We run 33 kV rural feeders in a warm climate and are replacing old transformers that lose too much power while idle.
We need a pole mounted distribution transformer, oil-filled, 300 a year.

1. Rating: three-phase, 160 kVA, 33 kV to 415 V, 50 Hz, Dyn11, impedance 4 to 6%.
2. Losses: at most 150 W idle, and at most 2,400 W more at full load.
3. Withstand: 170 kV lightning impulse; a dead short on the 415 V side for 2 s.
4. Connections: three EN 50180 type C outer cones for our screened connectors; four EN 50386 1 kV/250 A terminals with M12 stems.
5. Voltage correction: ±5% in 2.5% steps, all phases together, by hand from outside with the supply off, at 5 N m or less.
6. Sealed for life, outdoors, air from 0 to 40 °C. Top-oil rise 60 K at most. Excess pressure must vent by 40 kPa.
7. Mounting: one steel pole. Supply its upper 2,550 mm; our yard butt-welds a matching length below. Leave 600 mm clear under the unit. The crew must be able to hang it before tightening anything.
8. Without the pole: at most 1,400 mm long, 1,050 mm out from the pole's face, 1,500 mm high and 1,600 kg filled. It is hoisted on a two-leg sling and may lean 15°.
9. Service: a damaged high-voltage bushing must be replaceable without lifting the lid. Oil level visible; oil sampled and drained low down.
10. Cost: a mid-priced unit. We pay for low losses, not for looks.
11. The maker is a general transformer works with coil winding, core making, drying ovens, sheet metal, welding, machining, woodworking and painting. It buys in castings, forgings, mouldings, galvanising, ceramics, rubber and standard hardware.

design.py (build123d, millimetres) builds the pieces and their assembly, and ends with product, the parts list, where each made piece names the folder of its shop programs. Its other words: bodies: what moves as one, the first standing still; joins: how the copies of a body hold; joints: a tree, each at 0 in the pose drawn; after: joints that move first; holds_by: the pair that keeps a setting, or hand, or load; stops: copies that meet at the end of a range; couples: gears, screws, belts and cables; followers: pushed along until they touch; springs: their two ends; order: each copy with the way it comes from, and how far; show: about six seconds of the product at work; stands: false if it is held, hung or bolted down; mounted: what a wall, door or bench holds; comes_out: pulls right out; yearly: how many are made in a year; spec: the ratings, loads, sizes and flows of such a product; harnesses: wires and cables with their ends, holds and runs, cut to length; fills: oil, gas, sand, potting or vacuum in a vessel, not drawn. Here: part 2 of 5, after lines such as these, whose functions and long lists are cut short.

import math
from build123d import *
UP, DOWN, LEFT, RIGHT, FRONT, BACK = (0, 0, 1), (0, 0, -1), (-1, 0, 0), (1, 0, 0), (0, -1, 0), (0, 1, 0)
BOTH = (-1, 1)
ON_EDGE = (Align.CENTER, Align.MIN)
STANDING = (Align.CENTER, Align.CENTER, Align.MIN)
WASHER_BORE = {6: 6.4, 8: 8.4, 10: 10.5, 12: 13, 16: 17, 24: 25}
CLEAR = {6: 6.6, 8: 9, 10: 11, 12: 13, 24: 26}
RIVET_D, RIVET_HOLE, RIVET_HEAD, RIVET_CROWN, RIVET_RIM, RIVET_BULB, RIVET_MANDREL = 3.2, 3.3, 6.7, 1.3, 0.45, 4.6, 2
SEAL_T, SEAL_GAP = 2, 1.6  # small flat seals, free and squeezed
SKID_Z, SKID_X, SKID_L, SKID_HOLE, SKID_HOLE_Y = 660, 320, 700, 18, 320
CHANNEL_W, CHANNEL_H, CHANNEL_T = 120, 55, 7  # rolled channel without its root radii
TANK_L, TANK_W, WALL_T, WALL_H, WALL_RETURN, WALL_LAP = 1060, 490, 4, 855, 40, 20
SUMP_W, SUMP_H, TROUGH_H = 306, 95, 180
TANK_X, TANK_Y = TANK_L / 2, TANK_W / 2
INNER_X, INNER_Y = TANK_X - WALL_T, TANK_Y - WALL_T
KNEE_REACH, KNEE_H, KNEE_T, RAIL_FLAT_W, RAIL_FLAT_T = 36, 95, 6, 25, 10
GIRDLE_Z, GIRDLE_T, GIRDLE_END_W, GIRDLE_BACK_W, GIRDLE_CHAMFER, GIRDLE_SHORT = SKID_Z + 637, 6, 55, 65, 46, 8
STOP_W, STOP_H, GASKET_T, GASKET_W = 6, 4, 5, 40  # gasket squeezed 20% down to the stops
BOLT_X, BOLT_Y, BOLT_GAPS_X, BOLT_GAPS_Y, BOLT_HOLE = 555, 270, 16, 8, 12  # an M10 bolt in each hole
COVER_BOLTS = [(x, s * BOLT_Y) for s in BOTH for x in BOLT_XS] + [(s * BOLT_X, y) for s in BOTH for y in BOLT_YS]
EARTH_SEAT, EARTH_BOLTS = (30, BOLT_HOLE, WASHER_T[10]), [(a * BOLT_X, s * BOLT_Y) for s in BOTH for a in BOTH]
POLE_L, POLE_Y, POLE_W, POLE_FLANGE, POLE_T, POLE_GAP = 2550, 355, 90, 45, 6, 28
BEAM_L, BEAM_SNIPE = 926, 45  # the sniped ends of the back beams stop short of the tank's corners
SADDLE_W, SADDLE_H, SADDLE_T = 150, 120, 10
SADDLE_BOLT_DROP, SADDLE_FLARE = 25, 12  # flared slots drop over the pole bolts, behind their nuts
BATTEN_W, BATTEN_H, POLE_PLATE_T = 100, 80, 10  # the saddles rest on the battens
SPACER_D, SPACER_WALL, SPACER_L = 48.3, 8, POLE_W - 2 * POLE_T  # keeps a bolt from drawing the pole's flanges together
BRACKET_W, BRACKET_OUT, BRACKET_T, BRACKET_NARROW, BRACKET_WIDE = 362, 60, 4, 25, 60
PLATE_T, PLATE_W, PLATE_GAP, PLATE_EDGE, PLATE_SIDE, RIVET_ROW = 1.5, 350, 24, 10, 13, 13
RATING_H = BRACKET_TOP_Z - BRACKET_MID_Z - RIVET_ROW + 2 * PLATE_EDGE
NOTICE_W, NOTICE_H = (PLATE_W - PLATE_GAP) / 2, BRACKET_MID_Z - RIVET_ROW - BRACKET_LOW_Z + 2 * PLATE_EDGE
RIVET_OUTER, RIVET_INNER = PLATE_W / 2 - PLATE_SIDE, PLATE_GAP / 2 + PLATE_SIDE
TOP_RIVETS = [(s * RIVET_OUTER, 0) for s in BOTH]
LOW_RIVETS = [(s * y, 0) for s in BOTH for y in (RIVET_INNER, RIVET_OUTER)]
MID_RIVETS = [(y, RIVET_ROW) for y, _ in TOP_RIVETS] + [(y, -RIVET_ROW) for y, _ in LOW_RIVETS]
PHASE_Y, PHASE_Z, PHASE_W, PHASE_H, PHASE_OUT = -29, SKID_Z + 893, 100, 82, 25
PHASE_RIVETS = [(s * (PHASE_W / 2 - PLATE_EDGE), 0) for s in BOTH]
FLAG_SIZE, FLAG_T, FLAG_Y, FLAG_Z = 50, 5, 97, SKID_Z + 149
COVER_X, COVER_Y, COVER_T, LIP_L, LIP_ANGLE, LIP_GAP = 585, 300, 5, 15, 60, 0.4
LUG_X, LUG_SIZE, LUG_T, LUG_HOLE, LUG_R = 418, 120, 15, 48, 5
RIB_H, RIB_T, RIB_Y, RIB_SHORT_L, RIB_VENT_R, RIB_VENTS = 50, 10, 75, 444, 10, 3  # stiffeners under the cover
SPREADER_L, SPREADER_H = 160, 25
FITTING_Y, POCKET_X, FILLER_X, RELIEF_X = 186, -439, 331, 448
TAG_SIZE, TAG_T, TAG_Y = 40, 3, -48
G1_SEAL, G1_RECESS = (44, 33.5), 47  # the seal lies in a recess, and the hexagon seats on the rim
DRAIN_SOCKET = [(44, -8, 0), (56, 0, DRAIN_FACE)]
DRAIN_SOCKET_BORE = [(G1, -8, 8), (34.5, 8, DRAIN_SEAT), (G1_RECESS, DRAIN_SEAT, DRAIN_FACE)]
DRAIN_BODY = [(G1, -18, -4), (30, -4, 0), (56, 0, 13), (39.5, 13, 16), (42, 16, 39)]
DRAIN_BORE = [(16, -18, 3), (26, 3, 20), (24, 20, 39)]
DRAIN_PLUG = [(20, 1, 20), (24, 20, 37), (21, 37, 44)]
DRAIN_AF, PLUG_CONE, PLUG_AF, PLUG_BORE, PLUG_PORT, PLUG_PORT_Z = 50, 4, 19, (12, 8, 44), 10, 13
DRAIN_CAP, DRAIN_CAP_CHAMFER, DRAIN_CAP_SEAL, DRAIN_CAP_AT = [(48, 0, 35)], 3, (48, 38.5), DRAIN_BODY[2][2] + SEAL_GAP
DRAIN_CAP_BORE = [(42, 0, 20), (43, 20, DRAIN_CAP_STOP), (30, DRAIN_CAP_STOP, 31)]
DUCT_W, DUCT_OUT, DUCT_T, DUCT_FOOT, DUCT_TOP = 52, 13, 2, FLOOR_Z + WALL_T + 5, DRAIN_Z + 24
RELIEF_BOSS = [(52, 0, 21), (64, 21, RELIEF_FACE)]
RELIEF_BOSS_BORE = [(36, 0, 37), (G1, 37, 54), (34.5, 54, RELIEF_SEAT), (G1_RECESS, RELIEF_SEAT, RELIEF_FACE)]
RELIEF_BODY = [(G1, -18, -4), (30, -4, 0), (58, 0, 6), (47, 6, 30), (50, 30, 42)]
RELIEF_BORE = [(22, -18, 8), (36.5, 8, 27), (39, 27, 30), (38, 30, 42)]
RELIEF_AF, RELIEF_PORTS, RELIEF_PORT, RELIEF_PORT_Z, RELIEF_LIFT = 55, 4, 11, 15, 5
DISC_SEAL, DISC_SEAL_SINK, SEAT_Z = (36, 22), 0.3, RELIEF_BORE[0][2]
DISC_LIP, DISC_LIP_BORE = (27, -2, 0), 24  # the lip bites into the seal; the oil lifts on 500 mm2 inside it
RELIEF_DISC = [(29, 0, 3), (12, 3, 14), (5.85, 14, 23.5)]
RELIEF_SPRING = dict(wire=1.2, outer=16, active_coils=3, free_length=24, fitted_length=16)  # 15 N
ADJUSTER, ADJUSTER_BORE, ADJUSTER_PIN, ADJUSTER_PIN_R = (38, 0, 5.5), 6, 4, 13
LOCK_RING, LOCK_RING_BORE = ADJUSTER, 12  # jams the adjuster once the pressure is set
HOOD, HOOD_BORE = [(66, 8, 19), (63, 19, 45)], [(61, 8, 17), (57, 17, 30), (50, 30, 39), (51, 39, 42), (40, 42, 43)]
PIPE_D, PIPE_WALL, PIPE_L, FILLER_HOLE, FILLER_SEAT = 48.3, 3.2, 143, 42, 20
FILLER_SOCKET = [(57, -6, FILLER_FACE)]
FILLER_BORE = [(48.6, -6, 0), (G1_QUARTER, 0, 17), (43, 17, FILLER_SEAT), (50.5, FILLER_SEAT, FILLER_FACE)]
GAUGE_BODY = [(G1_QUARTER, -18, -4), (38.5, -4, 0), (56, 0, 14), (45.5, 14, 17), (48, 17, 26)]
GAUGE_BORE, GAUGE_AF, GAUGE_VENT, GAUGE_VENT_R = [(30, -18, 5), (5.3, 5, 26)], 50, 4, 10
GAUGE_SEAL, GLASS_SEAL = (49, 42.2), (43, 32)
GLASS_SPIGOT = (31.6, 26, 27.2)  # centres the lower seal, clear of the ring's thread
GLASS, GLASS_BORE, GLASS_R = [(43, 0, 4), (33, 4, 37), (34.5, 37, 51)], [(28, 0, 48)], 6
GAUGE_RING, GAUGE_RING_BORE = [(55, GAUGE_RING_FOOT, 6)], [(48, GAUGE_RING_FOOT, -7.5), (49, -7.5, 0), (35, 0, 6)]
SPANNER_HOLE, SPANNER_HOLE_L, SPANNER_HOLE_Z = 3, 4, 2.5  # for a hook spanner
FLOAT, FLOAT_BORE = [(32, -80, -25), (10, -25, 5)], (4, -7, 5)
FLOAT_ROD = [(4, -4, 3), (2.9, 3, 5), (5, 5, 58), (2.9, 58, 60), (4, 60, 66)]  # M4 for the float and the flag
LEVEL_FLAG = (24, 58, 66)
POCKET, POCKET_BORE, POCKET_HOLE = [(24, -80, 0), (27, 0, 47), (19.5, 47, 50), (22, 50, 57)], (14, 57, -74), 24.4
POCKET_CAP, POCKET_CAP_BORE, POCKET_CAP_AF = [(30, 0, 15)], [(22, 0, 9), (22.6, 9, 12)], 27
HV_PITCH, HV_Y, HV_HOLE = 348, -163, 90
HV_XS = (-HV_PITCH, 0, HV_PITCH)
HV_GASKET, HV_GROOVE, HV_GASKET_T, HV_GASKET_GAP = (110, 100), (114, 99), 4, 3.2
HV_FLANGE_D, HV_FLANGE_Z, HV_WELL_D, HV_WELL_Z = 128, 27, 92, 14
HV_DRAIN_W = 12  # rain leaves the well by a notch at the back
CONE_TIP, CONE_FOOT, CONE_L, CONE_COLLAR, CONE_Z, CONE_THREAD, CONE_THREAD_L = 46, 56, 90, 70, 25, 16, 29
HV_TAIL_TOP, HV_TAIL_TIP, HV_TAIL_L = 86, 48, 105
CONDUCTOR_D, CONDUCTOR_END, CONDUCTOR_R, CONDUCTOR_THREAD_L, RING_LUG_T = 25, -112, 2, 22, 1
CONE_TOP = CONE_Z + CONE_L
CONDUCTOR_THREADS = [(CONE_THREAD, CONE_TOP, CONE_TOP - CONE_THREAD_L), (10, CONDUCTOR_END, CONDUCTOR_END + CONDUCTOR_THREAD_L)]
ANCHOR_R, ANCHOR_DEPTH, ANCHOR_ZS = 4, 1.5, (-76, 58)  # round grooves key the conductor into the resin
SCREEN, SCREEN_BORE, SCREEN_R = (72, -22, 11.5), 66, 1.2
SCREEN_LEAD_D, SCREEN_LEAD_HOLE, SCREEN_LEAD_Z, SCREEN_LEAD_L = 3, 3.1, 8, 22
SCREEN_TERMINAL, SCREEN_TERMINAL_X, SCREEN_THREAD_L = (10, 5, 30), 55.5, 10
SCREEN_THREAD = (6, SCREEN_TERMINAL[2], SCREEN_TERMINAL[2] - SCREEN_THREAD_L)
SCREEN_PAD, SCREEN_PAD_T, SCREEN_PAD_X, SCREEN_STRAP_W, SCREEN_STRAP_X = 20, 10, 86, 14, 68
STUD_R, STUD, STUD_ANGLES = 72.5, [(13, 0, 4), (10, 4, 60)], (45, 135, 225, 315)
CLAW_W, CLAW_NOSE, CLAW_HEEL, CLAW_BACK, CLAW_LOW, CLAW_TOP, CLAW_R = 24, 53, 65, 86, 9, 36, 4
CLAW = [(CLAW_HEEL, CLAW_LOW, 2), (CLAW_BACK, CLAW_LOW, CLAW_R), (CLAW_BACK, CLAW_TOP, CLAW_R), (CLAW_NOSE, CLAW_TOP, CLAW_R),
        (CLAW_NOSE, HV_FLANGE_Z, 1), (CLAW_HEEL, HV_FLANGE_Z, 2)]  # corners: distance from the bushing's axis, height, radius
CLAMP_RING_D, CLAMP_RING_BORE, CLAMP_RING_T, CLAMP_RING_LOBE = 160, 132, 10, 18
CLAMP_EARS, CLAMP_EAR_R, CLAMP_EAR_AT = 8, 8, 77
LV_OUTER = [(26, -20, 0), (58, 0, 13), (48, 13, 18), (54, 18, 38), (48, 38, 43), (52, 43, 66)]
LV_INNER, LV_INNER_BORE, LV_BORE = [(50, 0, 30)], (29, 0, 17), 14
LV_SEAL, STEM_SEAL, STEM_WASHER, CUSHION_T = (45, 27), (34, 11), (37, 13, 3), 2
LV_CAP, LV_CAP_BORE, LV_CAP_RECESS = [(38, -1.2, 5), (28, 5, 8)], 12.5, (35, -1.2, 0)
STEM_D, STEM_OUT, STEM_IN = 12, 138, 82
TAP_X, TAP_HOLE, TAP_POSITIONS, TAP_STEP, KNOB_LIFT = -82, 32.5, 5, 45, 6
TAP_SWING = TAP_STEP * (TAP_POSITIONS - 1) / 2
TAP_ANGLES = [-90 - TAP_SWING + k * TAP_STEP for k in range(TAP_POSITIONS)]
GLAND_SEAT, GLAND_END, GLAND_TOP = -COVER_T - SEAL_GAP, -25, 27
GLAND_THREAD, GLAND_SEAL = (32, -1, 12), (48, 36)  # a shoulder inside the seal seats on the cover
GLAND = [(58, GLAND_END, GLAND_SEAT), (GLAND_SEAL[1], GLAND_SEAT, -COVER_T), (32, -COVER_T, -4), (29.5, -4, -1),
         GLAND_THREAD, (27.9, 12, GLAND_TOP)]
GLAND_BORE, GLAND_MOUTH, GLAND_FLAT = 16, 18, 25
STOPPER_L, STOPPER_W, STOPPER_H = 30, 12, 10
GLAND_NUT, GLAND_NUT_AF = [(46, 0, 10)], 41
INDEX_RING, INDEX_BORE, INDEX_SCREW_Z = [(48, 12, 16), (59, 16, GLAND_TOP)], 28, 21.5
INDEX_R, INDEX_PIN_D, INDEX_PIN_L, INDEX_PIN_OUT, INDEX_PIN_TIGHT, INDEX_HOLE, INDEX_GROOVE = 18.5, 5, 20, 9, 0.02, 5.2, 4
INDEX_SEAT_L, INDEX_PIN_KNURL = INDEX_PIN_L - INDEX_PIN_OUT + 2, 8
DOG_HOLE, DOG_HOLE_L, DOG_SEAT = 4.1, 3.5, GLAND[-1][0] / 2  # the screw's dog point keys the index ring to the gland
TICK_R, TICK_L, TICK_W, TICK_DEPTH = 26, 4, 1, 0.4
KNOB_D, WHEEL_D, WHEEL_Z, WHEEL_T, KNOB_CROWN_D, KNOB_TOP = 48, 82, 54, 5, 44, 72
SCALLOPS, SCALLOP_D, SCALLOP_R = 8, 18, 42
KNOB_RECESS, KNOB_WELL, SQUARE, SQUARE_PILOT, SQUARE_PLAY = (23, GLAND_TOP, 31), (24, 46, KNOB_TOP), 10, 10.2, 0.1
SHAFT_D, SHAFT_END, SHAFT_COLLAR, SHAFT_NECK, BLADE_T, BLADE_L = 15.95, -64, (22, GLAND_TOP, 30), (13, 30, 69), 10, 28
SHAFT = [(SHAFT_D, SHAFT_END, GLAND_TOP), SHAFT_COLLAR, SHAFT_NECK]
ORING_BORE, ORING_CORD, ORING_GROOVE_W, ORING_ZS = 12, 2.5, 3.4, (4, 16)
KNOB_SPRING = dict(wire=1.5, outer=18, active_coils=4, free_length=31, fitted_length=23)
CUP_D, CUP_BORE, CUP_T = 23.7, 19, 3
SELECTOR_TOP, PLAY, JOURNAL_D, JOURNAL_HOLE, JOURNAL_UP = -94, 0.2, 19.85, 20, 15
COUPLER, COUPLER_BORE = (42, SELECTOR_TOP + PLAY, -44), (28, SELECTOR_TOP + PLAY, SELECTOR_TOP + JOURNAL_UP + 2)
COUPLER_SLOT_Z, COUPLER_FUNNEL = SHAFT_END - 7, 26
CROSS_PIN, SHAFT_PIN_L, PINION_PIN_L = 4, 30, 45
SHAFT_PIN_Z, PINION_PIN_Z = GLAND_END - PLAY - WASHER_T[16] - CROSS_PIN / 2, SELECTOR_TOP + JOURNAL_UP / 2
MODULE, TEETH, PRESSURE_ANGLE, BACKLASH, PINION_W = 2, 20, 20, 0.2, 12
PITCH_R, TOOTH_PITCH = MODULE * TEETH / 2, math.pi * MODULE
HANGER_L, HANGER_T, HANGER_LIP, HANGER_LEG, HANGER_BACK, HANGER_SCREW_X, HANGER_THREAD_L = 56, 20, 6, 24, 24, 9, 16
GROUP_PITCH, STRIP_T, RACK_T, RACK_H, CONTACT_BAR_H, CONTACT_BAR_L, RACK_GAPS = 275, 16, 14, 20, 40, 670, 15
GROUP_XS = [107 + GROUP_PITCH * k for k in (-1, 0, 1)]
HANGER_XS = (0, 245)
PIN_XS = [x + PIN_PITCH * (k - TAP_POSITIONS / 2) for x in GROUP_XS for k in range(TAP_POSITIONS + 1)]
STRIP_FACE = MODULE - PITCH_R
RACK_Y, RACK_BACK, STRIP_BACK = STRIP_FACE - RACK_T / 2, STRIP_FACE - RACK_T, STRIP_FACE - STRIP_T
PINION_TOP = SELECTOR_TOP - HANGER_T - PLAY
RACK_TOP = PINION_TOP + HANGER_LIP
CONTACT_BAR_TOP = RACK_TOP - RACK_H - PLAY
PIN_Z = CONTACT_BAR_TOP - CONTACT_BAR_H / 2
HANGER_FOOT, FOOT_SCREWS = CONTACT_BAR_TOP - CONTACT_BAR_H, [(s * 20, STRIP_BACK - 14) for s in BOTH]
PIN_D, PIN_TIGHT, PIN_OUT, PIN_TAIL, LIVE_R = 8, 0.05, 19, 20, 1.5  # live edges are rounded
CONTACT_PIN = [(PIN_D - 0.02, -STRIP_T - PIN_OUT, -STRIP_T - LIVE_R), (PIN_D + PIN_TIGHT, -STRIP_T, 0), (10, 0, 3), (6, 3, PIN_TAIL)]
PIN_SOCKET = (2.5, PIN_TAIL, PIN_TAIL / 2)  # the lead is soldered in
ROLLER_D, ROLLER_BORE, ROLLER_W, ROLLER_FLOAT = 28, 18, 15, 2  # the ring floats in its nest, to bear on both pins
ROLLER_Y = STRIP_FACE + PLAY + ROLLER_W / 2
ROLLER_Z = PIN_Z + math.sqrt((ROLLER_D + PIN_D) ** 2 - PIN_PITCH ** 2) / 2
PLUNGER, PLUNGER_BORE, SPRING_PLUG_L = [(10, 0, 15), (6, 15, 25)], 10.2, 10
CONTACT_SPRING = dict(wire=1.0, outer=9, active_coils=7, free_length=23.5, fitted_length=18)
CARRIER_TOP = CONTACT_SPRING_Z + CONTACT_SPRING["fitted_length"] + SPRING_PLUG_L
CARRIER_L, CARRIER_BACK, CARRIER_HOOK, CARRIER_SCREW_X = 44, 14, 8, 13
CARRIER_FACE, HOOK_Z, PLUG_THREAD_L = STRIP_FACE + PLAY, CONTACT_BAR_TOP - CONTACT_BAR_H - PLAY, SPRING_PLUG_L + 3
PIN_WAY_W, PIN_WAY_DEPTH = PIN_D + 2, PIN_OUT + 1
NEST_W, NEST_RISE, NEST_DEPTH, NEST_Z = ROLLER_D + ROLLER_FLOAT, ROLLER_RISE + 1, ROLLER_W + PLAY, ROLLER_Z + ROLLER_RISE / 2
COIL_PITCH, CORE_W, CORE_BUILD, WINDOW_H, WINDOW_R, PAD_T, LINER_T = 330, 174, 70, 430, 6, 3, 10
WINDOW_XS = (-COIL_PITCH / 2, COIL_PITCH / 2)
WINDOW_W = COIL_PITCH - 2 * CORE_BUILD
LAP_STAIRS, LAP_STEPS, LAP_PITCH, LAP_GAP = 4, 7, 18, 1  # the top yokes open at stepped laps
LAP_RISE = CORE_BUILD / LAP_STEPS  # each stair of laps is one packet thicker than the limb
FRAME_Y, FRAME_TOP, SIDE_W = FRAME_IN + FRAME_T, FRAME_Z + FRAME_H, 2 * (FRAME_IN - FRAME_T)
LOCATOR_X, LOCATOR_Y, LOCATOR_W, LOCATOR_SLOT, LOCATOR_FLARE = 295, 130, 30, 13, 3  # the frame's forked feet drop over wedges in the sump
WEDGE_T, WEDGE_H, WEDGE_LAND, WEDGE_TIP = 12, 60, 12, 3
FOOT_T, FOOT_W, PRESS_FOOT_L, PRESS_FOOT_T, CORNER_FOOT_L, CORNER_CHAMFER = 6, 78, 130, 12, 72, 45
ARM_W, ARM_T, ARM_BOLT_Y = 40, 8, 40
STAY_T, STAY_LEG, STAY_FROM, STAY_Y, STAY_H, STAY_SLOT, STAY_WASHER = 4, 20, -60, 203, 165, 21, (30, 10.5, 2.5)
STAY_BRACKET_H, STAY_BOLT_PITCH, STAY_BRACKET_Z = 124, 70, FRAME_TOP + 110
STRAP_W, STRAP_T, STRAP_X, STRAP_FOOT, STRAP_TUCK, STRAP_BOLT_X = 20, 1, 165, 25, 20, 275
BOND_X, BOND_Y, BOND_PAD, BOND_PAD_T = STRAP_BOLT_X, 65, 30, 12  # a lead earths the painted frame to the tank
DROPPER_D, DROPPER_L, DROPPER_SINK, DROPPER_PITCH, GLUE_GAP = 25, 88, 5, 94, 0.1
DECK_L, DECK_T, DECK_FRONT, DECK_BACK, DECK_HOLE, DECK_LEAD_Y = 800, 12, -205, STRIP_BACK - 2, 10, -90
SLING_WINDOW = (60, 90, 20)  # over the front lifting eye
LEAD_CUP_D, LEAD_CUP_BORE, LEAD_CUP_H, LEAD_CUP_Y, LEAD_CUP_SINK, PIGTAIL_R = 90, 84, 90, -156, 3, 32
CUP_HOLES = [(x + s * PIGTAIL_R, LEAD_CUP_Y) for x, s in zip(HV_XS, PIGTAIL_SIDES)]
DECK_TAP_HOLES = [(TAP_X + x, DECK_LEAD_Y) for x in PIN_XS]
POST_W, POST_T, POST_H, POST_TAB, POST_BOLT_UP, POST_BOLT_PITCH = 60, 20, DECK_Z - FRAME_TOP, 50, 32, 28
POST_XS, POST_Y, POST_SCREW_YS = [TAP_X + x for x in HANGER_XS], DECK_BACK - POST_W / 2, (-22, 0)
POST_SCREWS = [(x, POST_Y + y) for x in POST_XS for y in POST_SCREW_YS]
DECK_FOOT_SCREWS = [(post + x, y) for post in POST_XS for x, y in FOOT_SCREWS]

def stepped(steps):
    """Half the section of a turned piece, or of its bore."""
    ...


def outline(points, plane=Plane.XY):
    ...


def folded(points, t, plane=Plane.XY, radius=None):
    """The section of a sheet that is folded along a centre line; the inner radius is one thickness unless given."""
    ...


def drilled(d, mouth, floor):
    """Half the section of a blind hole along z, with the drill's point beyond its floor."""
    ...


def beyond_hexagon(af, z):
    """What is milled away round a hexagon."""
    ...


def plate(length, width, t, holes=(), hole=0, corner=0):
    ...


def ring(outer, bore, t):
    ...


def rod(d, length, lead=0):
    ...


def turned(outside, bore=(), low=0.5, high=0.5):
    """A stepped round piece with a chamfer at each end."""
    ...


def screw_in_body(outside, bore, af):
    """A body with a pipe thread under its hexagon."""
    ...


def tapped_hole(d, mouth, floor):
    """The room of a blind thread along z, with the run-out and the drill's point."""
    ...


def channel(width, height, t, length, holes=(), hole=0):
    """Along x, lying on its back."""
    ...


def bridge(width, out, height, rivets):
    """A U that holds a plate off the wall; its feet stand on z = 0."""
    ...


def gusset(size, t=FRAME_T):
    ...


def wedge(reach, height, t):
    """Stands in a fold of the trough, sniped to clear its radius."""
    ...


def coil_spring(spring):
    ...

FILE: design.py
def make_back_stiffener():
    return plate(TANK_L, GIRDLE_BACK_W, GIRDLE_T)


def make_skid():
    return channel(CHANNEL_W, CHANNEL_H, CHANNEL_T, SKID_L, [(s * SKID_HOLE_Y, 0) for s in BOTH], SKID_HOLE)


def make_back_beam():
    toe = BEAM_L / 2 + CHANNEL_H * math.tan(math.radians(BEAM_SNIPE))
    with BuildPart() as beam:
        add(channel(CHANNEL_W, CHANNEL_H, CHANNEL_T, 2 * toe))
        with BuildSketch(Plane.XZ):
            Polygon((-BEAM_L / 2, 0), (BEAM_L / 2, 0), (toe, CHANNEL_H), (-toe, CHANNEL_H), align=None)
        extrude(amount=CHANNEL_W / 2, both=True, mode=Mode.INTERSECT)
    return beam.part


def make_saddle():
    x, z = (SADDLE_W - SADDLE_T) / 2, POLE_Y - TANK_Y - CHANNEL_H - SADDLE_T / 2
    with BuildPart() as saddle:
        extrude(folded([(-x, 0), (-x, z), (x, z), (x, 0)], SADDLE_T, Plane.XZ, 1.25 * SADDLE_T), SADDLE_H / 2, both=True)
        with BuildSketch():
            SlotCenterPoint((0, -SADDLE_H / 2), (0, -SADDLE_BOLT_DROP), CLEAR[24])
        extrude(amount=z + SADDLE_T, mode=Mode.SUBTRACT)
        mouth = saddle.edges().filter_by(Axis.Z).group_by(Axis.Y)[0].filter_by_position(Axis.X, -CLEAR[24], CLEAR[24])
        chamfer(mouth, SADDLE_FLARE)
    return saddle.part


def make_pole_channel():
    return channel(POLE_W, POLE_FLANGE, POLE_T, POLE_L)


def make_pole_batten():
    return plate(BATTEN_W, BATTEN_H, POLE_PLATE_T)


def make_pole_spacer():
    return ring(SPACER_D, SPACER_D - 2 * SPACER_WALL, SPACER_L)


def make_pole_clamp_plate():
    return plate(BATTEN_W, SADDLE_H - 2 * SADDLE_BOLT_DROP, POLE_PLATE_T, [(0, 0)], CLEAR[24], corner=5)


def make_stay_bracket():
    y, z = (STAY_BRACKET_H - STAY_T) / 2, INNER_Y - STAY_Y - STAY_T / 2
    with BuildPart() as bracket:
        extrude(folded([(-y, 0), (-y, z), (y, z), (y, 0)], STAY_T, Plane.YZ), ARM_W / 2, both=True)
        with GridLocations(0, STAY_BOLT_PITCH, 1, 2):
            Hole(CLEAR[10] / 2)
    return bracket.part


def make_locator_wedge():
    return wedge(SUMP_W / 2 - WALL_T - LOCATOR_Y, WEDGE_H, WEDGE_T)


def make_trough_knee():
    return wedge(KNEE_REACH, KNEE_H, KNEE_T)


def make_bond_pad():
    return plate(BOND_PAD, BOND_PAD, BOND_PAD_T, [(0, 0)], 6)


def make_earth_seat():
    return ring(*EARTH_SEAT)


def make_earth_flag():
    return plate(FLAG_SIZE, FLAG_SIZE, FLAG_T, [(0, 0)], CLEAR[12])  # takes an M12 lug


def make_top_plate_bracket():
    return bridge(BRACKET_W, BRACKET_OUT, BRACKET_NARROW, TOP_RIVETS)


def make_middle_plate_bracket():
    return bridge(BRACKET_W, BRACKET_OUT, BRACKET_WIDE, MID_RIVETS)


def make_low_plate_bracket():
    return bridge(BRACKET_W, BRACKET_OUT, BRACKET_NARROW, LOW_RIVETS)


def make_phase_plate_support():
    return bridge(PHASE_W + 2 * BRACKET_T, PHASE_OUT, PHASE_H, PHASE_RIVETS)


def make_rating_plate():
    holes = [(a * RIVET_OUTER, b * (RATING_H / 2 - PLATE_EDGE)) for a in BOTH for b in BOTH]
    return plate(PLATE_W, RATING_H, PLATE_T, holes, RIVET_HOLE, corner=2)


def make_notice_plate():
    holes = [(a * (NOTICE_W / 2 - PLATE_SIDE), b * (NOTICE_H / 2 - PLATE_EDGE)) for a in BOTH for b in BOTH]
    return plate(NOTICE_W, NOTICE_H, PLATE_T, holes, RIVET_HOLE, corner=2)


def make_phase_plate():
    return plate(PHASE_W, PHASE_H, PLATE_T, PHASE_RIVETS, RIVET_HOLE, corner=2)


# Cover

def make_cover():
    angle = math.radians(LIP_ANGLE)
    setback = 1.5 * COVER_T * math.tan(angle / 2)
    out, down = (setback + LIP_L) * math.cos(angle), (setback + LIP_L) * math.sin(angle)
    mitre = COVER_T * math.sin(angle) + LIP_L * math.cos(angle) - LIP_GAP
    with BuildPart() as cover:
        for plane, half, across in ((Plane.XZ, COVER_X, COVER_Y), (Plane.YZ, COVER_Y, COVER_X)):  # drip lips
            edge, z = half + setback, COVER_T / 2
            extrude(folded([(-edge - out, z - down), (-edge, z), (edge, z), (edge + out, z - down)], COVER_T, plane), across, both=True)
            for s in BOTH:  # each lip widens to meet the next at the corners
                bend_axis = Location(Plane(plane.x_dir * (s * half) - (0, 0, COVER_T), plane.x_dir * s, UP))
                with BuildSketch(bend_axis * Rot(0, LIP_ANGLE, 0) * Pos(0, 0, COVER_T)):
                    Polygon((0, -across), (LIP_L, -across - mitre), (LIP_L, across + mitre), (0, across), align=None)
                extrude(amount=COVER_T)
        for d, places in ((BOLT_HOLE, COVER_BOLTS), (HV_HOLE, [(x, HV_Y) for x in HV_XS]), (TAP_HOLE, [(TAP_X, 0)]),
                          (POCKET_HOLE, [(POCKET_X, FITTING_Y)]), (FILLER_HOLE, [(FILLER_X, FITTING_Y)]),
                          (RELIEF_BOSS_BORE[0][0], [(RELIEF_X, FITTING_Y)])):
            with Locations(*places):
                Hole(d / 2)
    return cover.part


def make_cover_gasket():
    with BuildPart() as gasket:
        with BuildSketch():
            RectangleRounded(2 * (INNER_X + GASKET_W), 2 * (INNER_Y + GASKET_W), GASKET_T)
            RectangleRounded(2 * INNER_X, 2 * INNER_Y, GASKET_T, mode=Mode.SUBTRACT)
            with Locations(*COVER_BOLTS):
                Circle(CLEAR[10] / 2, mode=Mode.SUBTRACT)
        extrude(amount=GASKET_T)
    return gasket.part


def make_long_cover_stiffener():
    length = 2 * LUG_X - RIB_T
    with BuildPart() as rib:
        with BuildSketch(Plane.XZ):
            Rectangle(length, RIB_H, align=ON_EDGE)
            # gas passes here to the gauge and the relief valve
            with Locations((0, RIB_H)), GridLocations(length / (RIB_VENTS - 1), 0, RIB_VENTS, 1):
                Circle(RIB_VENT_R, mode=Mode.SUBTRACT)
        extrude(amount=RIB_T / 2, both=True)
    return rib.part


def make_short_cover_stiffener():
    with BuildPart() as rib:
        with BuildSketch(Plane.YZ) as blank:
            Rectangle(RIB_SHORT_L, RIB_H, align=ON_EDGE)
            chamfer(blank.vertices().group_by(Axis.Y)[0], RIB_H - SPREADER_H)  # its ends taper to the spreaders
        extrude(amount=RIB_T / 2, both=True)
    return rib.part


def make_spreader():
    """Lies across the end of a short stiffener, and leads its load to three bolts."""
    return plate(SPREADER_L, RIB_T, SPREADER_H)


def make_lug_gusset():
    return gusset(RIB_H, RIB_T)


def make_lifting_lug():
    with BuildPart() as lug:
        with BuildSketch() as blank:
            Rectangle(LUG_SIZE, LUG_SIZE)
            fillet(blank.vertices().group_by(Axis.Y)[-1], LUG_R)
            Circle(LUG_HOLE / 2, mode=Mode.SUBTRACT)
        extrude(amount=LUG_T)
    return lug.part


def make_phase_tag():
    return plate(TAG_SIZE, TAG_SIZE, TAG_T, corner=2)


def make_thermometer_pocket():
    with BuildPart() as pocket:
        add(turned(POCKET, low=1, high=1))
        revolve(drilled(*POCKET_BORE), Axis.Z, mode=Mode.SUBTRACT)
    return pocket.part


def make_pocket_cap():
    with BuildPart() as cap:
        add(turned(POCKET_CAP, POCKET_CAP_BORE, high=2))
        extrude(beyond_hexagon(POCKET_CAP_AF, 0), POCKET_CAP[0][2], mode=Mode.SUBTRACT)
    return cap.part


# Drain valve

def make_drain_socket():
    return turned(DRAIN_SOCKET, DRAIN_SOCKET_BORE)


def make_drain_duct():
    """A channel over the socket's mouth, open at its foot; the tank's end closes its back."""
    x, z = (DUCT_W - DUCT_T) / 2, DUCT_OUT - DUCT_T / 2
    with BuildPart() as duct:
        extrude(folded([(-x, 0), (-x, z), (x, z), (x, 0)], DUCT_T, Plane.XZ), (DUCT_TOP - DUCT_FOOT) / 2, both=True)
    return duct.part


def make_duct_lid():
    return plate(DUCT_OUT, DUCT_W, DUCT_T)


def make_drain_body():
    return screw_in_body(DRAIN_BODY, DRAIN_BORE, DRAIN_AF)


def make_drain_plug():
    _, head, end = DRAIN_PLUG[-1]
    with BuildPart() as plug:
        add(turned(DRAIN_PLUG, [PLUG_BORE], low=PLUG_CONE))  # the cone shuts on the edge of the body's bore
        extrude(beyond_hexagon(PLUG_AF, head), end - head, mode=Mode.SUBTRACT)
        with Locations(Plane.XZ * Pos(0, PLUG_PORT_Z)):
            Hole(PLUG_PORT / 2)
    return plug.part


def make_drain_cap():
    return turned(DRAIN_CAP, DRAIN_CAP_BORE, high=DRAIN_CAP_CHAMFER)


def make_valve_seal():
    return ring(*G1_SEAL, SEAL_T)


def make_drain_cap_seal():
    return ring(*DRAIN_CAP_SEAL, SEAL_T)


# Relief valve

def make_relief_boss():
    return turned(RELIEF_BOSS, RELIEF_BOSS_BORE)


def make_relief_body():
    neck = RELIEF_BODY[3][0] / 2
    with BuildPart() as body:
        add(screw_in_body(RELIEF_BODY, RELIEF_BORE, RELIEF_AF))
        with PolarLocations(neck, RELIEF_PORTS), Locations(Plane.YZ * Pos(0, RELIEF_PORT_Z)):
            Hole(RELIEF_PORT / 2, neck / 2)
    return body.part


def make_relief_disc():
    return turned([DISC_LIP, *RELIEF_DISC], [(DISC_LIP_BORE, *DISC_LIP[1:])])


def make_disc_seal():
    return ring(*DISC_SEAL, SEAL_T)


def make_relief_spring():
    return coil_spring(RELIEF_SPRING)


def screw_ring(outside, bore):
    with BuildPart() as part:
        add(turned([outside]))
        Hole(bore / 2)
        with PolarLocations(ADJUSTER_PIN_R, 2):  # for a pin spanner
            Hole(ADJUSTER_PIN / 2)
    return part.part


def make_relief_adjuster():
    return screw_ring(ADJUSTER, ADJUSTER_BORE)


def make_relief_lock_ring():
    return screw_ring(LOCK_RING, LOCK_RING_BORE)


def make_relief_hood():
    return turned(HOOD, HOOD_BORE, high=1.5)


# Filler pipe and level gauge

def make_filler_pipe():
    return ring(PIPE_D, PIPE_D - 2 * PIPE_WALL, PIPE_L)


def make_filler_socket():
    return turned(FILLER_SOCKET, FILLER_BORE)


def make_gauge_body():
    with BuildPart() as body:
        add(screw_in_body(GAUGE_BODY, GAUGE_BORE, GAUGE_AF))
        revolve(stepped([GLASS_SPIGOT]), Axis.Z)
        Hole(GAUGE_BORE[-1][0] / 2)
        with PolarLocations(GAUGE_VENT_R, 2):
            Hole(GAUGE_VENT / 2)
    return body.part


def make_gauge_ring():
    rim = GAUGE_RING[0][0] / 2
    with BuildPart() as nut:
        add(turned(GAUGE_RING, GAUGE_RING_BORE, 1, 1.5))
        with PolarLocations(rim, 2), Locations(Plane.YZ * Pos(0, SPANNER_HOLE_Z)):
            Hole(SPANNER_HOLE / 2, SPANNER_HOLE_L)
    return nut.part


def make_gauge_seal():
    return ring(*GAUGE_SEAL, SEAL_T)


def make_glass_seal():
    return ring(*GLASS_SEAL, SEAL_T)


def make_sight_glass():
    with BuildPart() as glass:
        revolve(stepped(GLASS), Axis.Z)
        fillet(glass.edges().group_by(Axis.Z)[-1], GLASS_R)
        revolve(stepped(GLASS_BORE), Axis.Z, mode=Mode.SUBTRACT)
        fillet(glass.edges(Select.LAST).filter_by(GeomType.CIRCLE).group_by(Axis.Z)[-1], GLASS_R / 2)
    return glass.part


def make_float():
    return turned(FLOAT, [FLOAT_BORE], low=2)


def make_float_rod():
    return turned(FLOAT_ROD)


def make_level_flag():
    return turned([LEVEL_FLAG], [(FLOAT_ROD[-1][0], *LEVEL_FLAG[1:])])


# Bushings

def make_hv_bushing():
    r = CONDUCTOR_D / 2 - 2 * ANCHOR_DEPTH
    section = [(r, -HV_TAIL_L), (HV_TAIL_TIP / 2, -HV_TAIL_L), (HV_TAIL_TOP / 2, -2 * COVER_T), (HV_TAIL_TOP / 2, 0),
               (HV_FLANGE_D / 2, 0), (HV_FLANGE_D / 2, HV_FLANGE_Z), (HV_WELL_D / 2 + 1, HV_FLANGE_Z),
               (HV_WELL_D / 2, HV_WELL_Z), (CONE_COLLAR / 2, HV_WELL_Z), (CONE_COLLAR / 2, CONE_Z), (CONE_FOOT / 2, CONE_Z),
               (CONE_TIP / 2, CONE_TOP), (r, CONE_TOP)]
    with BuildPart() as bushing:
        revolve(outline(section, Plane.XZ), Axis.Z)
        rims = bushing.edges().filter_by(GeomType.CIRCLE).group_by(Axis.Z)
        fillet([rims[k].sort_by(SortBy.RADIUS)[-1] for k in (0, -2, -1)], 2)
        with Locations((0, HV_FLANGE_D / 2, HV_WELL_Z)):
            Box(HV_DRAIN_W, HV_FLANGE_D - (HV_WELL_D + CONE_COLLAR) / 2, HV_FLANGE_Z, align=STANDING, mode=Mode.SUBTRACT)
        add([ring(*HV_GROOVE, HV_GASKET_GAP), make_hv_conductor(), screen_insert()], mode=Mode.SUBTRACT)
    return bushing.part


def screen_ring():
    with BuildPart() as screen:
        add(turned([SCREEN], [(SCREEN_BORE, *SCREEN[1:])], 0, 0))
        fillet(screen.edges().filter_by(GeomType.CIRCLE), SCREEN_R)
    return screen.part


def make_bushing_screen():
    with BuildPart() as screen:
        add(screen_ring())
        with Locations(Plane.YZ * Pos(0, SCREEN_LEAD_Z, SCREEN[0] / 2)):
            Hole(SCREEN_LEAD_HOLE / 2, SCREEN[0] - SCREEN_BORE)
    return screen.part


def make_screen_lead():
    with BuildPart() as lead:
        with BuildSketch(Plane.YZ.offset(SCREEN_TERMINAL_X)), Locations((0, SCREEN_LEAD_Z)):
            Circle(SCREEN_LEAD_D / 2)
        extrude(amount=-SCREEN_LEAD_L)
    return lead.part


def make_screen_terminal():
    with BuildPart() as terminal:
        add(turned([SCREEN_TERMINAL]))
        add(tapped_hole(*SCREEN_THREAD), mode=Mode.SUBTRACT)
        with Locations(Plane.YZ * Pos(0, SCREEN_LEAD_Z)):
            Hole(SCREEN_LEAD_HOLE / 2)
    return terminal.part


def screen_insert():
    """Screen, lead and terminal, as they stand in the mould."""
    terminal = turned([SCREEN_TERMINAL])
    with BuildPart() as insert:
        add([screen_ring(), make_screen_lead()])
        with Locations((SCREEN_TERMINAL_X, 0)):
            add(terminal)
    return insert.part


def make_screen_strap():
    high, low, end = SCREEN_TERMINAL[2] + STRAP_T / 2, SCREEN_PAD_T + STRAP_T / 2, SCREEN_STRAP_W / 2
    line = [(SCREEN_TERMINAL_X - end, high), (SCREEN_STRAP_X, high), (SCREEN_STRAP_X, low), (SCREEN_PAD_X + SCREEN_PAD / 2, low)]
    with BuildPart() as strap:
        extrude(folded(line, STRAP_T, Plane.XZ), SCREEN_STRAP_W / 2, both=True)
        with Locations((SCREEN_TERMINAL_X, 0), (SCREEN_PAD_X, 0)):
            Hole(CLEAR[6] / 2)
    return strap.part


def make_screen_pad():
    return plate(SCREEN_PAD, SCREEN_PAD, SCREEN_PAD_T, [(0, 0)], 6)


def make_hv_conductor():
    with BuildPart() as conductor:
        revolve(stepped([(CONDUCTOR_D, CONDUCTOR_END, CONE_TOP)]), Axis.Z)
        fillet(conductor.edges().group_by(Axis.Z)[0], CONDUCTOR_R)
        with Locations(*[(0, 0, z) for z in ANCHOR_ZS]):
            Torus(CONDUCTOR_D / 2 - ANCHOR_DEPTH + ANCHOR_R, ANCHOR_R, mode=Mode.SUBTRACT)
        for hole in CONDUCTOR_THREADS:
            add(tapped_hole(*hole), mode=Mode.SUBTRACT)
    return conductor.part


def make_hv_gasket():
    return ring(*HV_GASKET, HV_GASKET_T)


def make_clamp_ring():
    with BuildPart() as clamp:
        with BuildSketch():
            Circle(CLAMP_RING_D / 2)
            with PolarLocations(STUD_R, len(STUD_ANGLES), STUD_ANGLES[0]):
                Circle(CLAMP_RING_LOBE)
            with PolarLocations(CLAMP_EAR_AT, CLAMP_EARS, 180 / CLAMP_EARS):
                Circle(CLAMP_EAR_R)
            fillet(vertices(), 3)
            Circle(CLAMP_RING_BORE / 2, mode=Mode.SUBTRACT)
            with PolarLocations(STUD_R, len(STUD_ANGLES), STUD_ANGLES[0]):
                Circle(CLAW_W / 2)
                Circle(CLEAR[10] / 2, mode=Mode.SUBTRACT)
        extrude(amount=CLAMP_RING_T)
    return clamp.part


def make_claw():
    with BuildPart() as claw:
        with BuildSketch(Plane.XZ) as section:
            Polygon(*[(r - STUD_R, z) for r, z, _ in CLAW], align=None)
            for r, z, radius in CLAW:
                fillet(section.vertices().sort_by_distance((r - STUD_R, z))[0], radius)
        extrude(amount=CLAW_W / 2, both=True)
        Hole(WASHER_BORE[10] / 2)
    return claw.part


def make_lv_outer_insulator():
    with BuildPart() as insulator:
        revolve(stepped(LV_OUTER), Axis.Z)
        fillet(insulator.edges().group_by(Axis.Z)[-1], 7)
        fillet([e for e in insulator.edges().filter_by(GeomType.CIRCLE) if e.is_closed and 0 < e.arc_center.Z <= LV_OUTER[-1][1]], 0.9)
        Hole(LV_BORE / 2)
    return insulator.part


def make_lv_inner_insulator():
    with BuildPart() as insulator:
        revolve(stepped(LV_INNER), Axis.Z)
        fillet(insulator.edges().group_by(Axis.Z)[-1], 7)
        revolve(stepped([LV_INNER_BORE]), Axis.Z, mode=Mode.SUBTRACT)
        Hole(LV_BORE / 2)
    return insulator.part


def make_lv_stem():
    return rod(STEM_D, STEM_IN + STEM_OUT, 1)


def make_lv_cap():
    return turned(LV_CAP, [LV_CAP_RECESS, (LV_CAP_BORE, 0, LV_CAP[-1][2])])


def make_lv_wall_seal():
    return ring(*LV_SEAL, SEAL_T)


def make_lv_stem_seal():
    return ring(*STEM_SEAL, SEAL_T)


def make_lv_wall_cushion():
    return ring(*LV_SEAL, CUSHION_T)


def make_lv_stem_cushion():
    return ring(*STEM_WASHER[:2], CUSHION_T)


# Tap changer

def make_tap_gland():
    d, low, high = GLAND[0]
    with BuildPart() as gland:
        add(turned(GLAND))
        with Locations((0, 0, GLAND_TOP)):
            CounterSinkHole(GLAND_BORE / 2, GLAND_MOUTH / 2, counter_sink_angle=60)  # lead-in for the O-rings
        with Locations((GLAND_FLAT, 0, low)):  # the flat lies against the stopper
            Box(d, d, high - low, align=(Align.MIN, Align.CENTER, Align.MIN), mode=Mode.SUBTRACT)
        with Locations(Plane.XZ.offset(-DOG_SEAT) * Pos(0, INDEX_SCREW_Z)):
            Hole(DOG_HOLE / 2, DOG_HOLE_L)
    return gland.part


def make_gland_seal():
    return ring(*GLAND_SEAL, SEAL_T)


def make_gland_nut():
    height = GLAND_NUT[0][2]
    with BuildPart() as nut:
        add(turned(GLAND_NUT, [(GLAND_THREAD[0], 0, height)], 1, 1))
        extrude(beyond_hexagon(GLAND_NUT_AF, 0), height, mode=Mode.SUBTRACT)
    return nut.part


def make_tap_stopper():
    return plate(STOPPER_W, STOPPER_L, STOPPER_H)


def make_index_ring():
    rim = INDEX_RING[-1][0] / 2
    with BuildPart() as index:
        add(turned(INDEX_RING))
        Hole(INDEX_BORE / 2)
        with BuildSketch(Plane.XY.offset(GLAND_TOP)):  # the lifted pin runs in this groove, whose ends are the stops
            SlotArc(CenterArc((0, 0), INDEX_R, TAP_ANGLES[0], 2 * TAP_SWING, mode=Mode.PRIVATE), INDEX_HOLE + PLAY)
        extrude(amount=-INDEX_GROOVE, mode=Mode.SUBTRACT)
        with PolarLocations(INDEX_R, TAP_POSITIONS, TAP_ANGLES[0], TAP_POSITIONS * TAP_STEP):
            Hole(INDEX_HOLE / 2)  # right through, so that rain drains
        with BuildSketch(Plane.XY.offset(GLAND_TOP)):
            with PolarLocations(TICK_R, TAP_POSITIONS, TAP_ANGLES[0], TAP_POSITIONS * TAP_STEP):
                SlotOverall(TICK_L, TICK_W)
        extrude(amount=-TICK_DEPTH, mode=Mode.SUBTRACT)
        with Locations(Plane.XZ.offset(-rim) * Pos(0, INDEX_SCREW_Z)):
            Hole(3, rim)
    return index.part


def make_tap_knob():
    section = [(0, GLAND_TOP), (KNOB_D / 2, GLAND_TOP), (KNOB_D / 2, WHEEL_Z), (WHEEL_D / 2, WHEEL_Z), (WHEEL_D / 2, WHEEL_Z + WHEEL_T),
               (KNOB_CROWN_D / 2, KNOB_TOP), (0, KNOB_TOP)]
    with BuildPart() as knob:
        revolve(outline(section, Plane.XZ), Axis.Z)
        with PolarLocations(SCALLOP_R, SCALLOPS, 180 / SCALLOPS):
            Hole(SCALLOP_D / 2)
        revolve(stepped([KNOB_RECESS, KNOB_WELL]), Axis.Z, mode=Mode.SUBTRACT)
        Hole(SQUARE_PILOT / 2)
        Box(SQUARE, SQUARE, KNOB_TOP, align=STANDING, mode=Mode.SUBTRACT)
        with Locations((0, -INDEX_R, GLAND_TOP)):
            Hole(INDEX_PIN_D / 2, INDEX_SEAT_L)
        with BuildSketch(Plane.XY.offset(KNOB_TOP)):  # pointer
            with Locations((0, -INDEX_R)):
                SlotOverall(TICK_L, TICK_W, rotation=90)
        extrude(amount=-TICK_DEPTH, mode=Mode.SUBTRACT)
    return knob.part


def make_index_pin():
    return rod(INDEX_PIN_D + INDEX_PIN_TIGHT, INDEX_PIN_L, 0.5)


def make_spring_cup():
    low, top = KNOB_WELL[1] + KNOB_LIFT, SHAFT_NECK[2]
    return turned([(CUP_D, low, top + CUP_T)], [(CUP_BORE, low, top), (CLEAR[6], top, top + CUP_T)])

def make_tap_shaft():
    _, low, top = SHAFT_NECK
    with BuildPart() as shaft:
        add(turned(SHAFT, low=1))
        with BuildSketch(*[Plane.XY.offset(z) for z in ORING_ZS]):
            Circle(GLAND_BORE / 2)
            Circle(ORING_BORE / 2, mode=Mode.SUBTRACT)
        extrude(amount=ORING_GROOVE_W / 2, both=True, mode=Mode.SUBTRACT)
        with BuildSketch(Plane.XY.offset(low)):  # the knob slides on this square
            Circle(GLAND_BORE / 2)
            Rectangle(SQUARE - SQUARE_PLAY, SQUARE - SQUARE_PLAY, mode=Mode.SUBTRACT)
        extrude(amount=top - low, mode=Mode.SUBTRACT)
        add(tapped_hole(6, top, top - HANGER_THREAD_L), mode=Mode.SUBTRACT)
        with Locations(Plane.XZ * Pos(0, SHAFT_PIN_Z)):
            Hole(CROSS_PIN / 2)
        with BuildSketch(Plane.XY.offset(SHAFT_END)):  # the blade drives the coupler
            Circle(GLAND_BORE)
            Rectangle(BLADE_T, GLAND_BORE, mode=Mode.SUBTRACT)
        extrude(amount=BLADE_L, mode=Mode.SUBTRACT)
    return shaft.part


def coupler_blank():
    top = COUPLER[2]
    with BuildPart() as blank:
        add(turned([COUPLER], [COUPLER_BORE]))
        with Locations((0, 0, top)):
            CounterSinkHole(BLADE_T / 2, COUPLER_FUNNEL / 2, top - SHAFT_END, 90)
    return blank.part


def make_coupler():
    d, _, top = COUPLER
    with BuildPart() as coupler:
        add(coupler_blank())
        with Locations((0, 0, COUPLER_SLOT_Z)):
            Box(BLADE_T + PLAY, 2 * d, top - COUPLER_SLOT_Z, align=STANDING, mode=Mode.SUBTRACT)
        with Locations(Plane.YZ * Pos(0, PINION_PIN_Z)):
            Hole((CROSS_PIN + PLAY) / 2)
    return coupler.part


def make_pinion():
    alpha = math.radians(PRESSURE_ANGLE)
    base, root, tip = PITCH_R * math.cos(alpha), PITCH_R - 1.25 * MODULE, PITCH_R + MODULE
    half = (TOOTH_PITCH / 2 - BACKLASH) / (2 * PITCH_R) + math.tan(alpha) - alpha

    def flank(r, side):
        roll = math.acos(min(base / r, 1))
        angle = side * (half - math.tan(roll) + roll)
        return r * math.cos(angle), r * math.sin(angle)

    radii = [base + (tip - base) * (k / 6) ** 2 for k in range(7)]
    with BuildSketch() as tooth:
        with BuildLine():
            for side in BOTH:
                Spline(*[flank(r, side) for r in radii])
            ThreePointArc(flank(tip, -1), (tip, 0), flank(tip, 1))
            Polyline(flank(base, 1), flank(root - 1, 1), flank(root - 1, -1), flank(base, -1))
        make_face()
    with BuildPart() as pinion:
        with BuildSketch():
            Circle(root)
            with PolarLocations(0, TEETH):
                add(tooth.sketch)
        extrude(amount=PINION_W, dir=DOWN)
        add(turned([(JOURNAL_D, 0, SELECTOR_TOP + JOURNAL_UP - PINION_TOP)], low=0, high=1))
        with Locations(Plane.YZ * Pos(0, PINION_PIN_Z - PINION_TOP)):
            Hole(CROSS_PIN / 2)
    return pinion.part


def make_rack():
    slope, half = math.tan(math.radians(PRESSURE_ANGLE)), TOOTH_PITCH / 4
    gap = [(s * (half + rise * slope), rise - PITCH_R)
           for s, rise in ((-1, -1.25 * MODULE), (1, -1.25 * MODULE), (1, MODULE), (-1, MODULE))]
    with BuildPart() as rack:
        with BuildSketch():
            with Locations((GROUP_XS[1], RACK_Y)):
                Rectangle(2 * GROUP_PITCH + CARRIER_L, RACK_T)
            with GridLocations(TOOTH_PITCH, 0, RACK_GAPS, 1):
                Polygon(*gap, align=None, mode=Mode.SUBTRACT)
            with Locations(*[(x + s * CARRIER_SCREW_X, RACK_Y) for x in GROUP_XS for s in BOTH]):
                Circle(3, mode=Mode.SUBTRACT)
        extrude(amount=RACK_H)
    return rack.part


def make_contact_bar():
    with BuildPart() as bar:
        with BuildSketch():
            with Locations((GROUP_XS[1], 0)):
                Rectangle(CONTACT_BAR_L, CONTACT_BAR_H)
            with Locations(*[(x, 0) for x in PIN_XS]):
                Circle(PIN_D / 2, mode=Mode.SUBTRACT)
            with Locations(*[(x + s * HANGER_SCREW_X, 0) for x in HANGER_XS for s in BOTH]):
                Circle(3, mode=Mode.SUBTRACT)
        extrude(amount=STRIP_T)
    return bar.part


def make_tap_bracket():
    front, foot, groove = STRIP_BACK - HANGER_LEG, HANGER_FOOT - SELECTOR_TOP, HANGER_LIP - HANGER_T
    ledge, tapped = CONTACT_BAR_TOP - SELECTOR_TOP, tapped_hole(6, foot, foot + HANGER_THREAD_L)
    section = [(front, 0), (front, foot), (STRIP_BACK, foot), (STRIP_BACK, ledge), (RACK_BACK - PLAY, ledge), (RACK_BACK - PLAY, groove),
               (STRIP_FACE + PLAY, groove), (STRIP_FACE + PLAY, -HANGER_T), (HANGER_BACK, -HANGER_T), (HANGER_BACK, 0)]
    with BuildPart() as bracket:
        extrude(outline(section, Plane.YZ), HANGER_L / 2, both=True)
        Hole(JOURNAL_HOLE / 2)
        with Locations(*FOOT_SCREWS):
            add(tapped, mode=Mode.SUBTRACT)
        with Locations(*[Plane.XZ * Pos(s * HANGER_SCREW_X, PIN_Z - SELECTOR_TOP) for s in BOTH]):
            Hole(CLEAR[6] / 2)
    return bracket.part


def make_deck():
    with BuildPart() as deck:
        with BuildSketch():
            with Locations((0, DECK_FRONT)):
                Rectangle(DECK_L, DECK_BACK - DECK_FRONT, align=ON_EDGE)
            with Locations((WINDOW_XS[0], -FRAME_Y)):
                RectangleRounded(*SLING_WINDOW, mode=Mode.SUBTRACT)
            for d, places in ((DECK_HOLE, DECK_TAP_HOLES + CUP_HOLES), (CLEAR[6], POST_SCREWS + DECK_FOOT_SCREWS)):
                with Locations(*places):
                    Circle(d / 2, mode=Mode.SUBTRACT)
        extrude(amount=DECK_T)
        with Locations(*[(x, LEAD_CUP_Y, DECK_T) for x in HV_XS]):
            Hole((LEAD_CUP_D + GLUE_GAP) / 2, LEAD_CUP_SINK)
    return deck.part


def make_deck_post():
    tapped = tapped_hole(6, POST_H, POST_H - HANGER_THREAD_L)
    with BuildPart() as post:
        Box(POST_T, POST_W, POST_H, align=STANDING)
        with Locations(*[(0, y) for y in POST_SCREW_YS]):
            add(tapped, mode=Mode.SUBTRACT)
        with Locations(*[Plane.YZ * Pos(s * POST_BOLT_PITCH / 2, POST_BOLT_UP) for s in BOTH]):
            Hole(CLEAR[6] / 2)
    return post.part


def make_post_tab():
    return plate(POST_TAB, POST_TAB, FOOT_T, [(s * POST_BOLT_PITCH / 2, POST_BOLT_UP - POST_TAB / 2) for s in BOTH], CLEAR[6])


def make_lead_cup():
    return ring(LEAD_CUP_D, LEAD_CUP_BORE, LEAD_CUP_H)


def make_contact_carrier():
    face, hook = CARRIER_FACE, HOOK_Z
    section = [(STRIP_BACK, hook - CARRIER_HOOK), (CARRIER_BACK, hook - CARRIER_HOOK), (CARRIER_BACK, CARRIER_TOP),
               (STRIP_BACK, CARRIER_TOP), (STRIP_BACK, RACK_TOP), (face, RACK_TOP), (face, hook), (STRIP_BACK, hook)]
    with BuildPart() as carrier:
        extrude(outline(section, Plane.YZ), CARRIER_L / 2, both=True)
        with BuildSketch(Plane.XZ.offset(-face)):  # the pins pass through here
            with Locations((0, PIN_Z)):
                Rectangle(CARRIER_L, PIN_WAY_W)
        extrude(amount=-PIN_WAY_DEPTH, mode=Mode.SUBTRACT)
        with BuildSketch(Plane.XZ.offset(-face)):  # the ring rises and falls in here
            with Locations((0, NEST_Z)):
                SlotCenterToCenter(NEST_RISE, NEST_W, rotation=90)
        extrude(amount=-NEST_DEPTH, mode=Mode.SUBTRACT)
        with Locations((0, ROLLER_Y, CARRIER_TOP)):
            Hole(PLUNGER_BORE / 2, CARRIER_TOP - ROLLER_Z)
            Hole(6, PLUG_THREAD_L)
        with Locations(*[(s * CARRIER_SCREW_X, RACK_Y, CARRIER_TOP) for s in BOTH]):
            Hole(CLEAR[6] / 2, CARRIER_TOP - RACK_TOP)
    return carrier.part


def make_contact_pin():
    section = [(d / 2, z) for d, *ends in CONTACT_PIN for z in ends]  # a slight taper leads into the press fit
    with BuildPart() as pin:
        revolve(outline([(0, section[0][1]), *section, (0, PIN_TAIL)], Plane.XZ), Axis.Z)
        rims = pin.edges().filter_by(GeomType.CIRCLE).group_by(Axis.Z)
        fillet([rims[k].sort_by(SortBy.RADIUS)[-1] for k in (0, -2, -1)], LIVE_R)
        revolve(drilled(*PIN_SOCKET), Axis.Z, mode=Mode.SUBTRACT)
    return pin.part


def make_contact_ring():
    with BuildPart() as roller:
        Cylinder(ROLLER_D / 2, ROLLER_W)
        fillet(roller.edges().filter_by(GeomType.CIRCLE), LIVE_R)
        Hole(ROLLER_BORE / 2)
    return roller.part


def make_contact_plunger():
    return turned(PLUNGER)


def make_contact_spring():
    return coil_spring(CONTACT_SPRING)


def make_knob_spring():
    return coil_spring(KNOB_SPRING)


# Core and coils

def core_section(width, height, radius, raised=0):
    """Packets of ribbon round a window, which the laps inside it have raised; a small gap is left at the end of each packet."""
    yoke, packet = CORE_BUILD + LAP_RISE, LAP_RISE / LAP_STAIRS
    steps = [k - (LAP_STEPS - 1) / 2 for k in range(LAP_STEPS)]
    with BuildSketch() as section:
        with Locations((0, (raised + LAP_RISE) / 2)):
            RectangleRounded(width + 2 * CORE_BUILD, height + raised + CORE_BUILD + yoke, radius + CORE_BUILD)
        with Locations((0, raised / 2)):
            RectangleRounded(width, height + raised, radius, mode=Mode.SUBTRACT)
        with Locations((0, raised + (height + yoke) / 2)), GridLocations(0, yoke / LAP_STAIRS, 1, LAP_STAIRS):
            with Locations(*[(k * LAP_PITCH, k * packet) for k in steps]):
                Rectangle(LAP_GAP, packet, align=ON_EDGE, mode=Mode.SUBTRACT)
    return section.sketch


def make_inner_core_loop():
    with BuildPart() as loop:
        extrude(core_section(WINDOW_W, WINDOW_H, WINDOW_R), CORE_W / 2, both=True)
    return loop.part
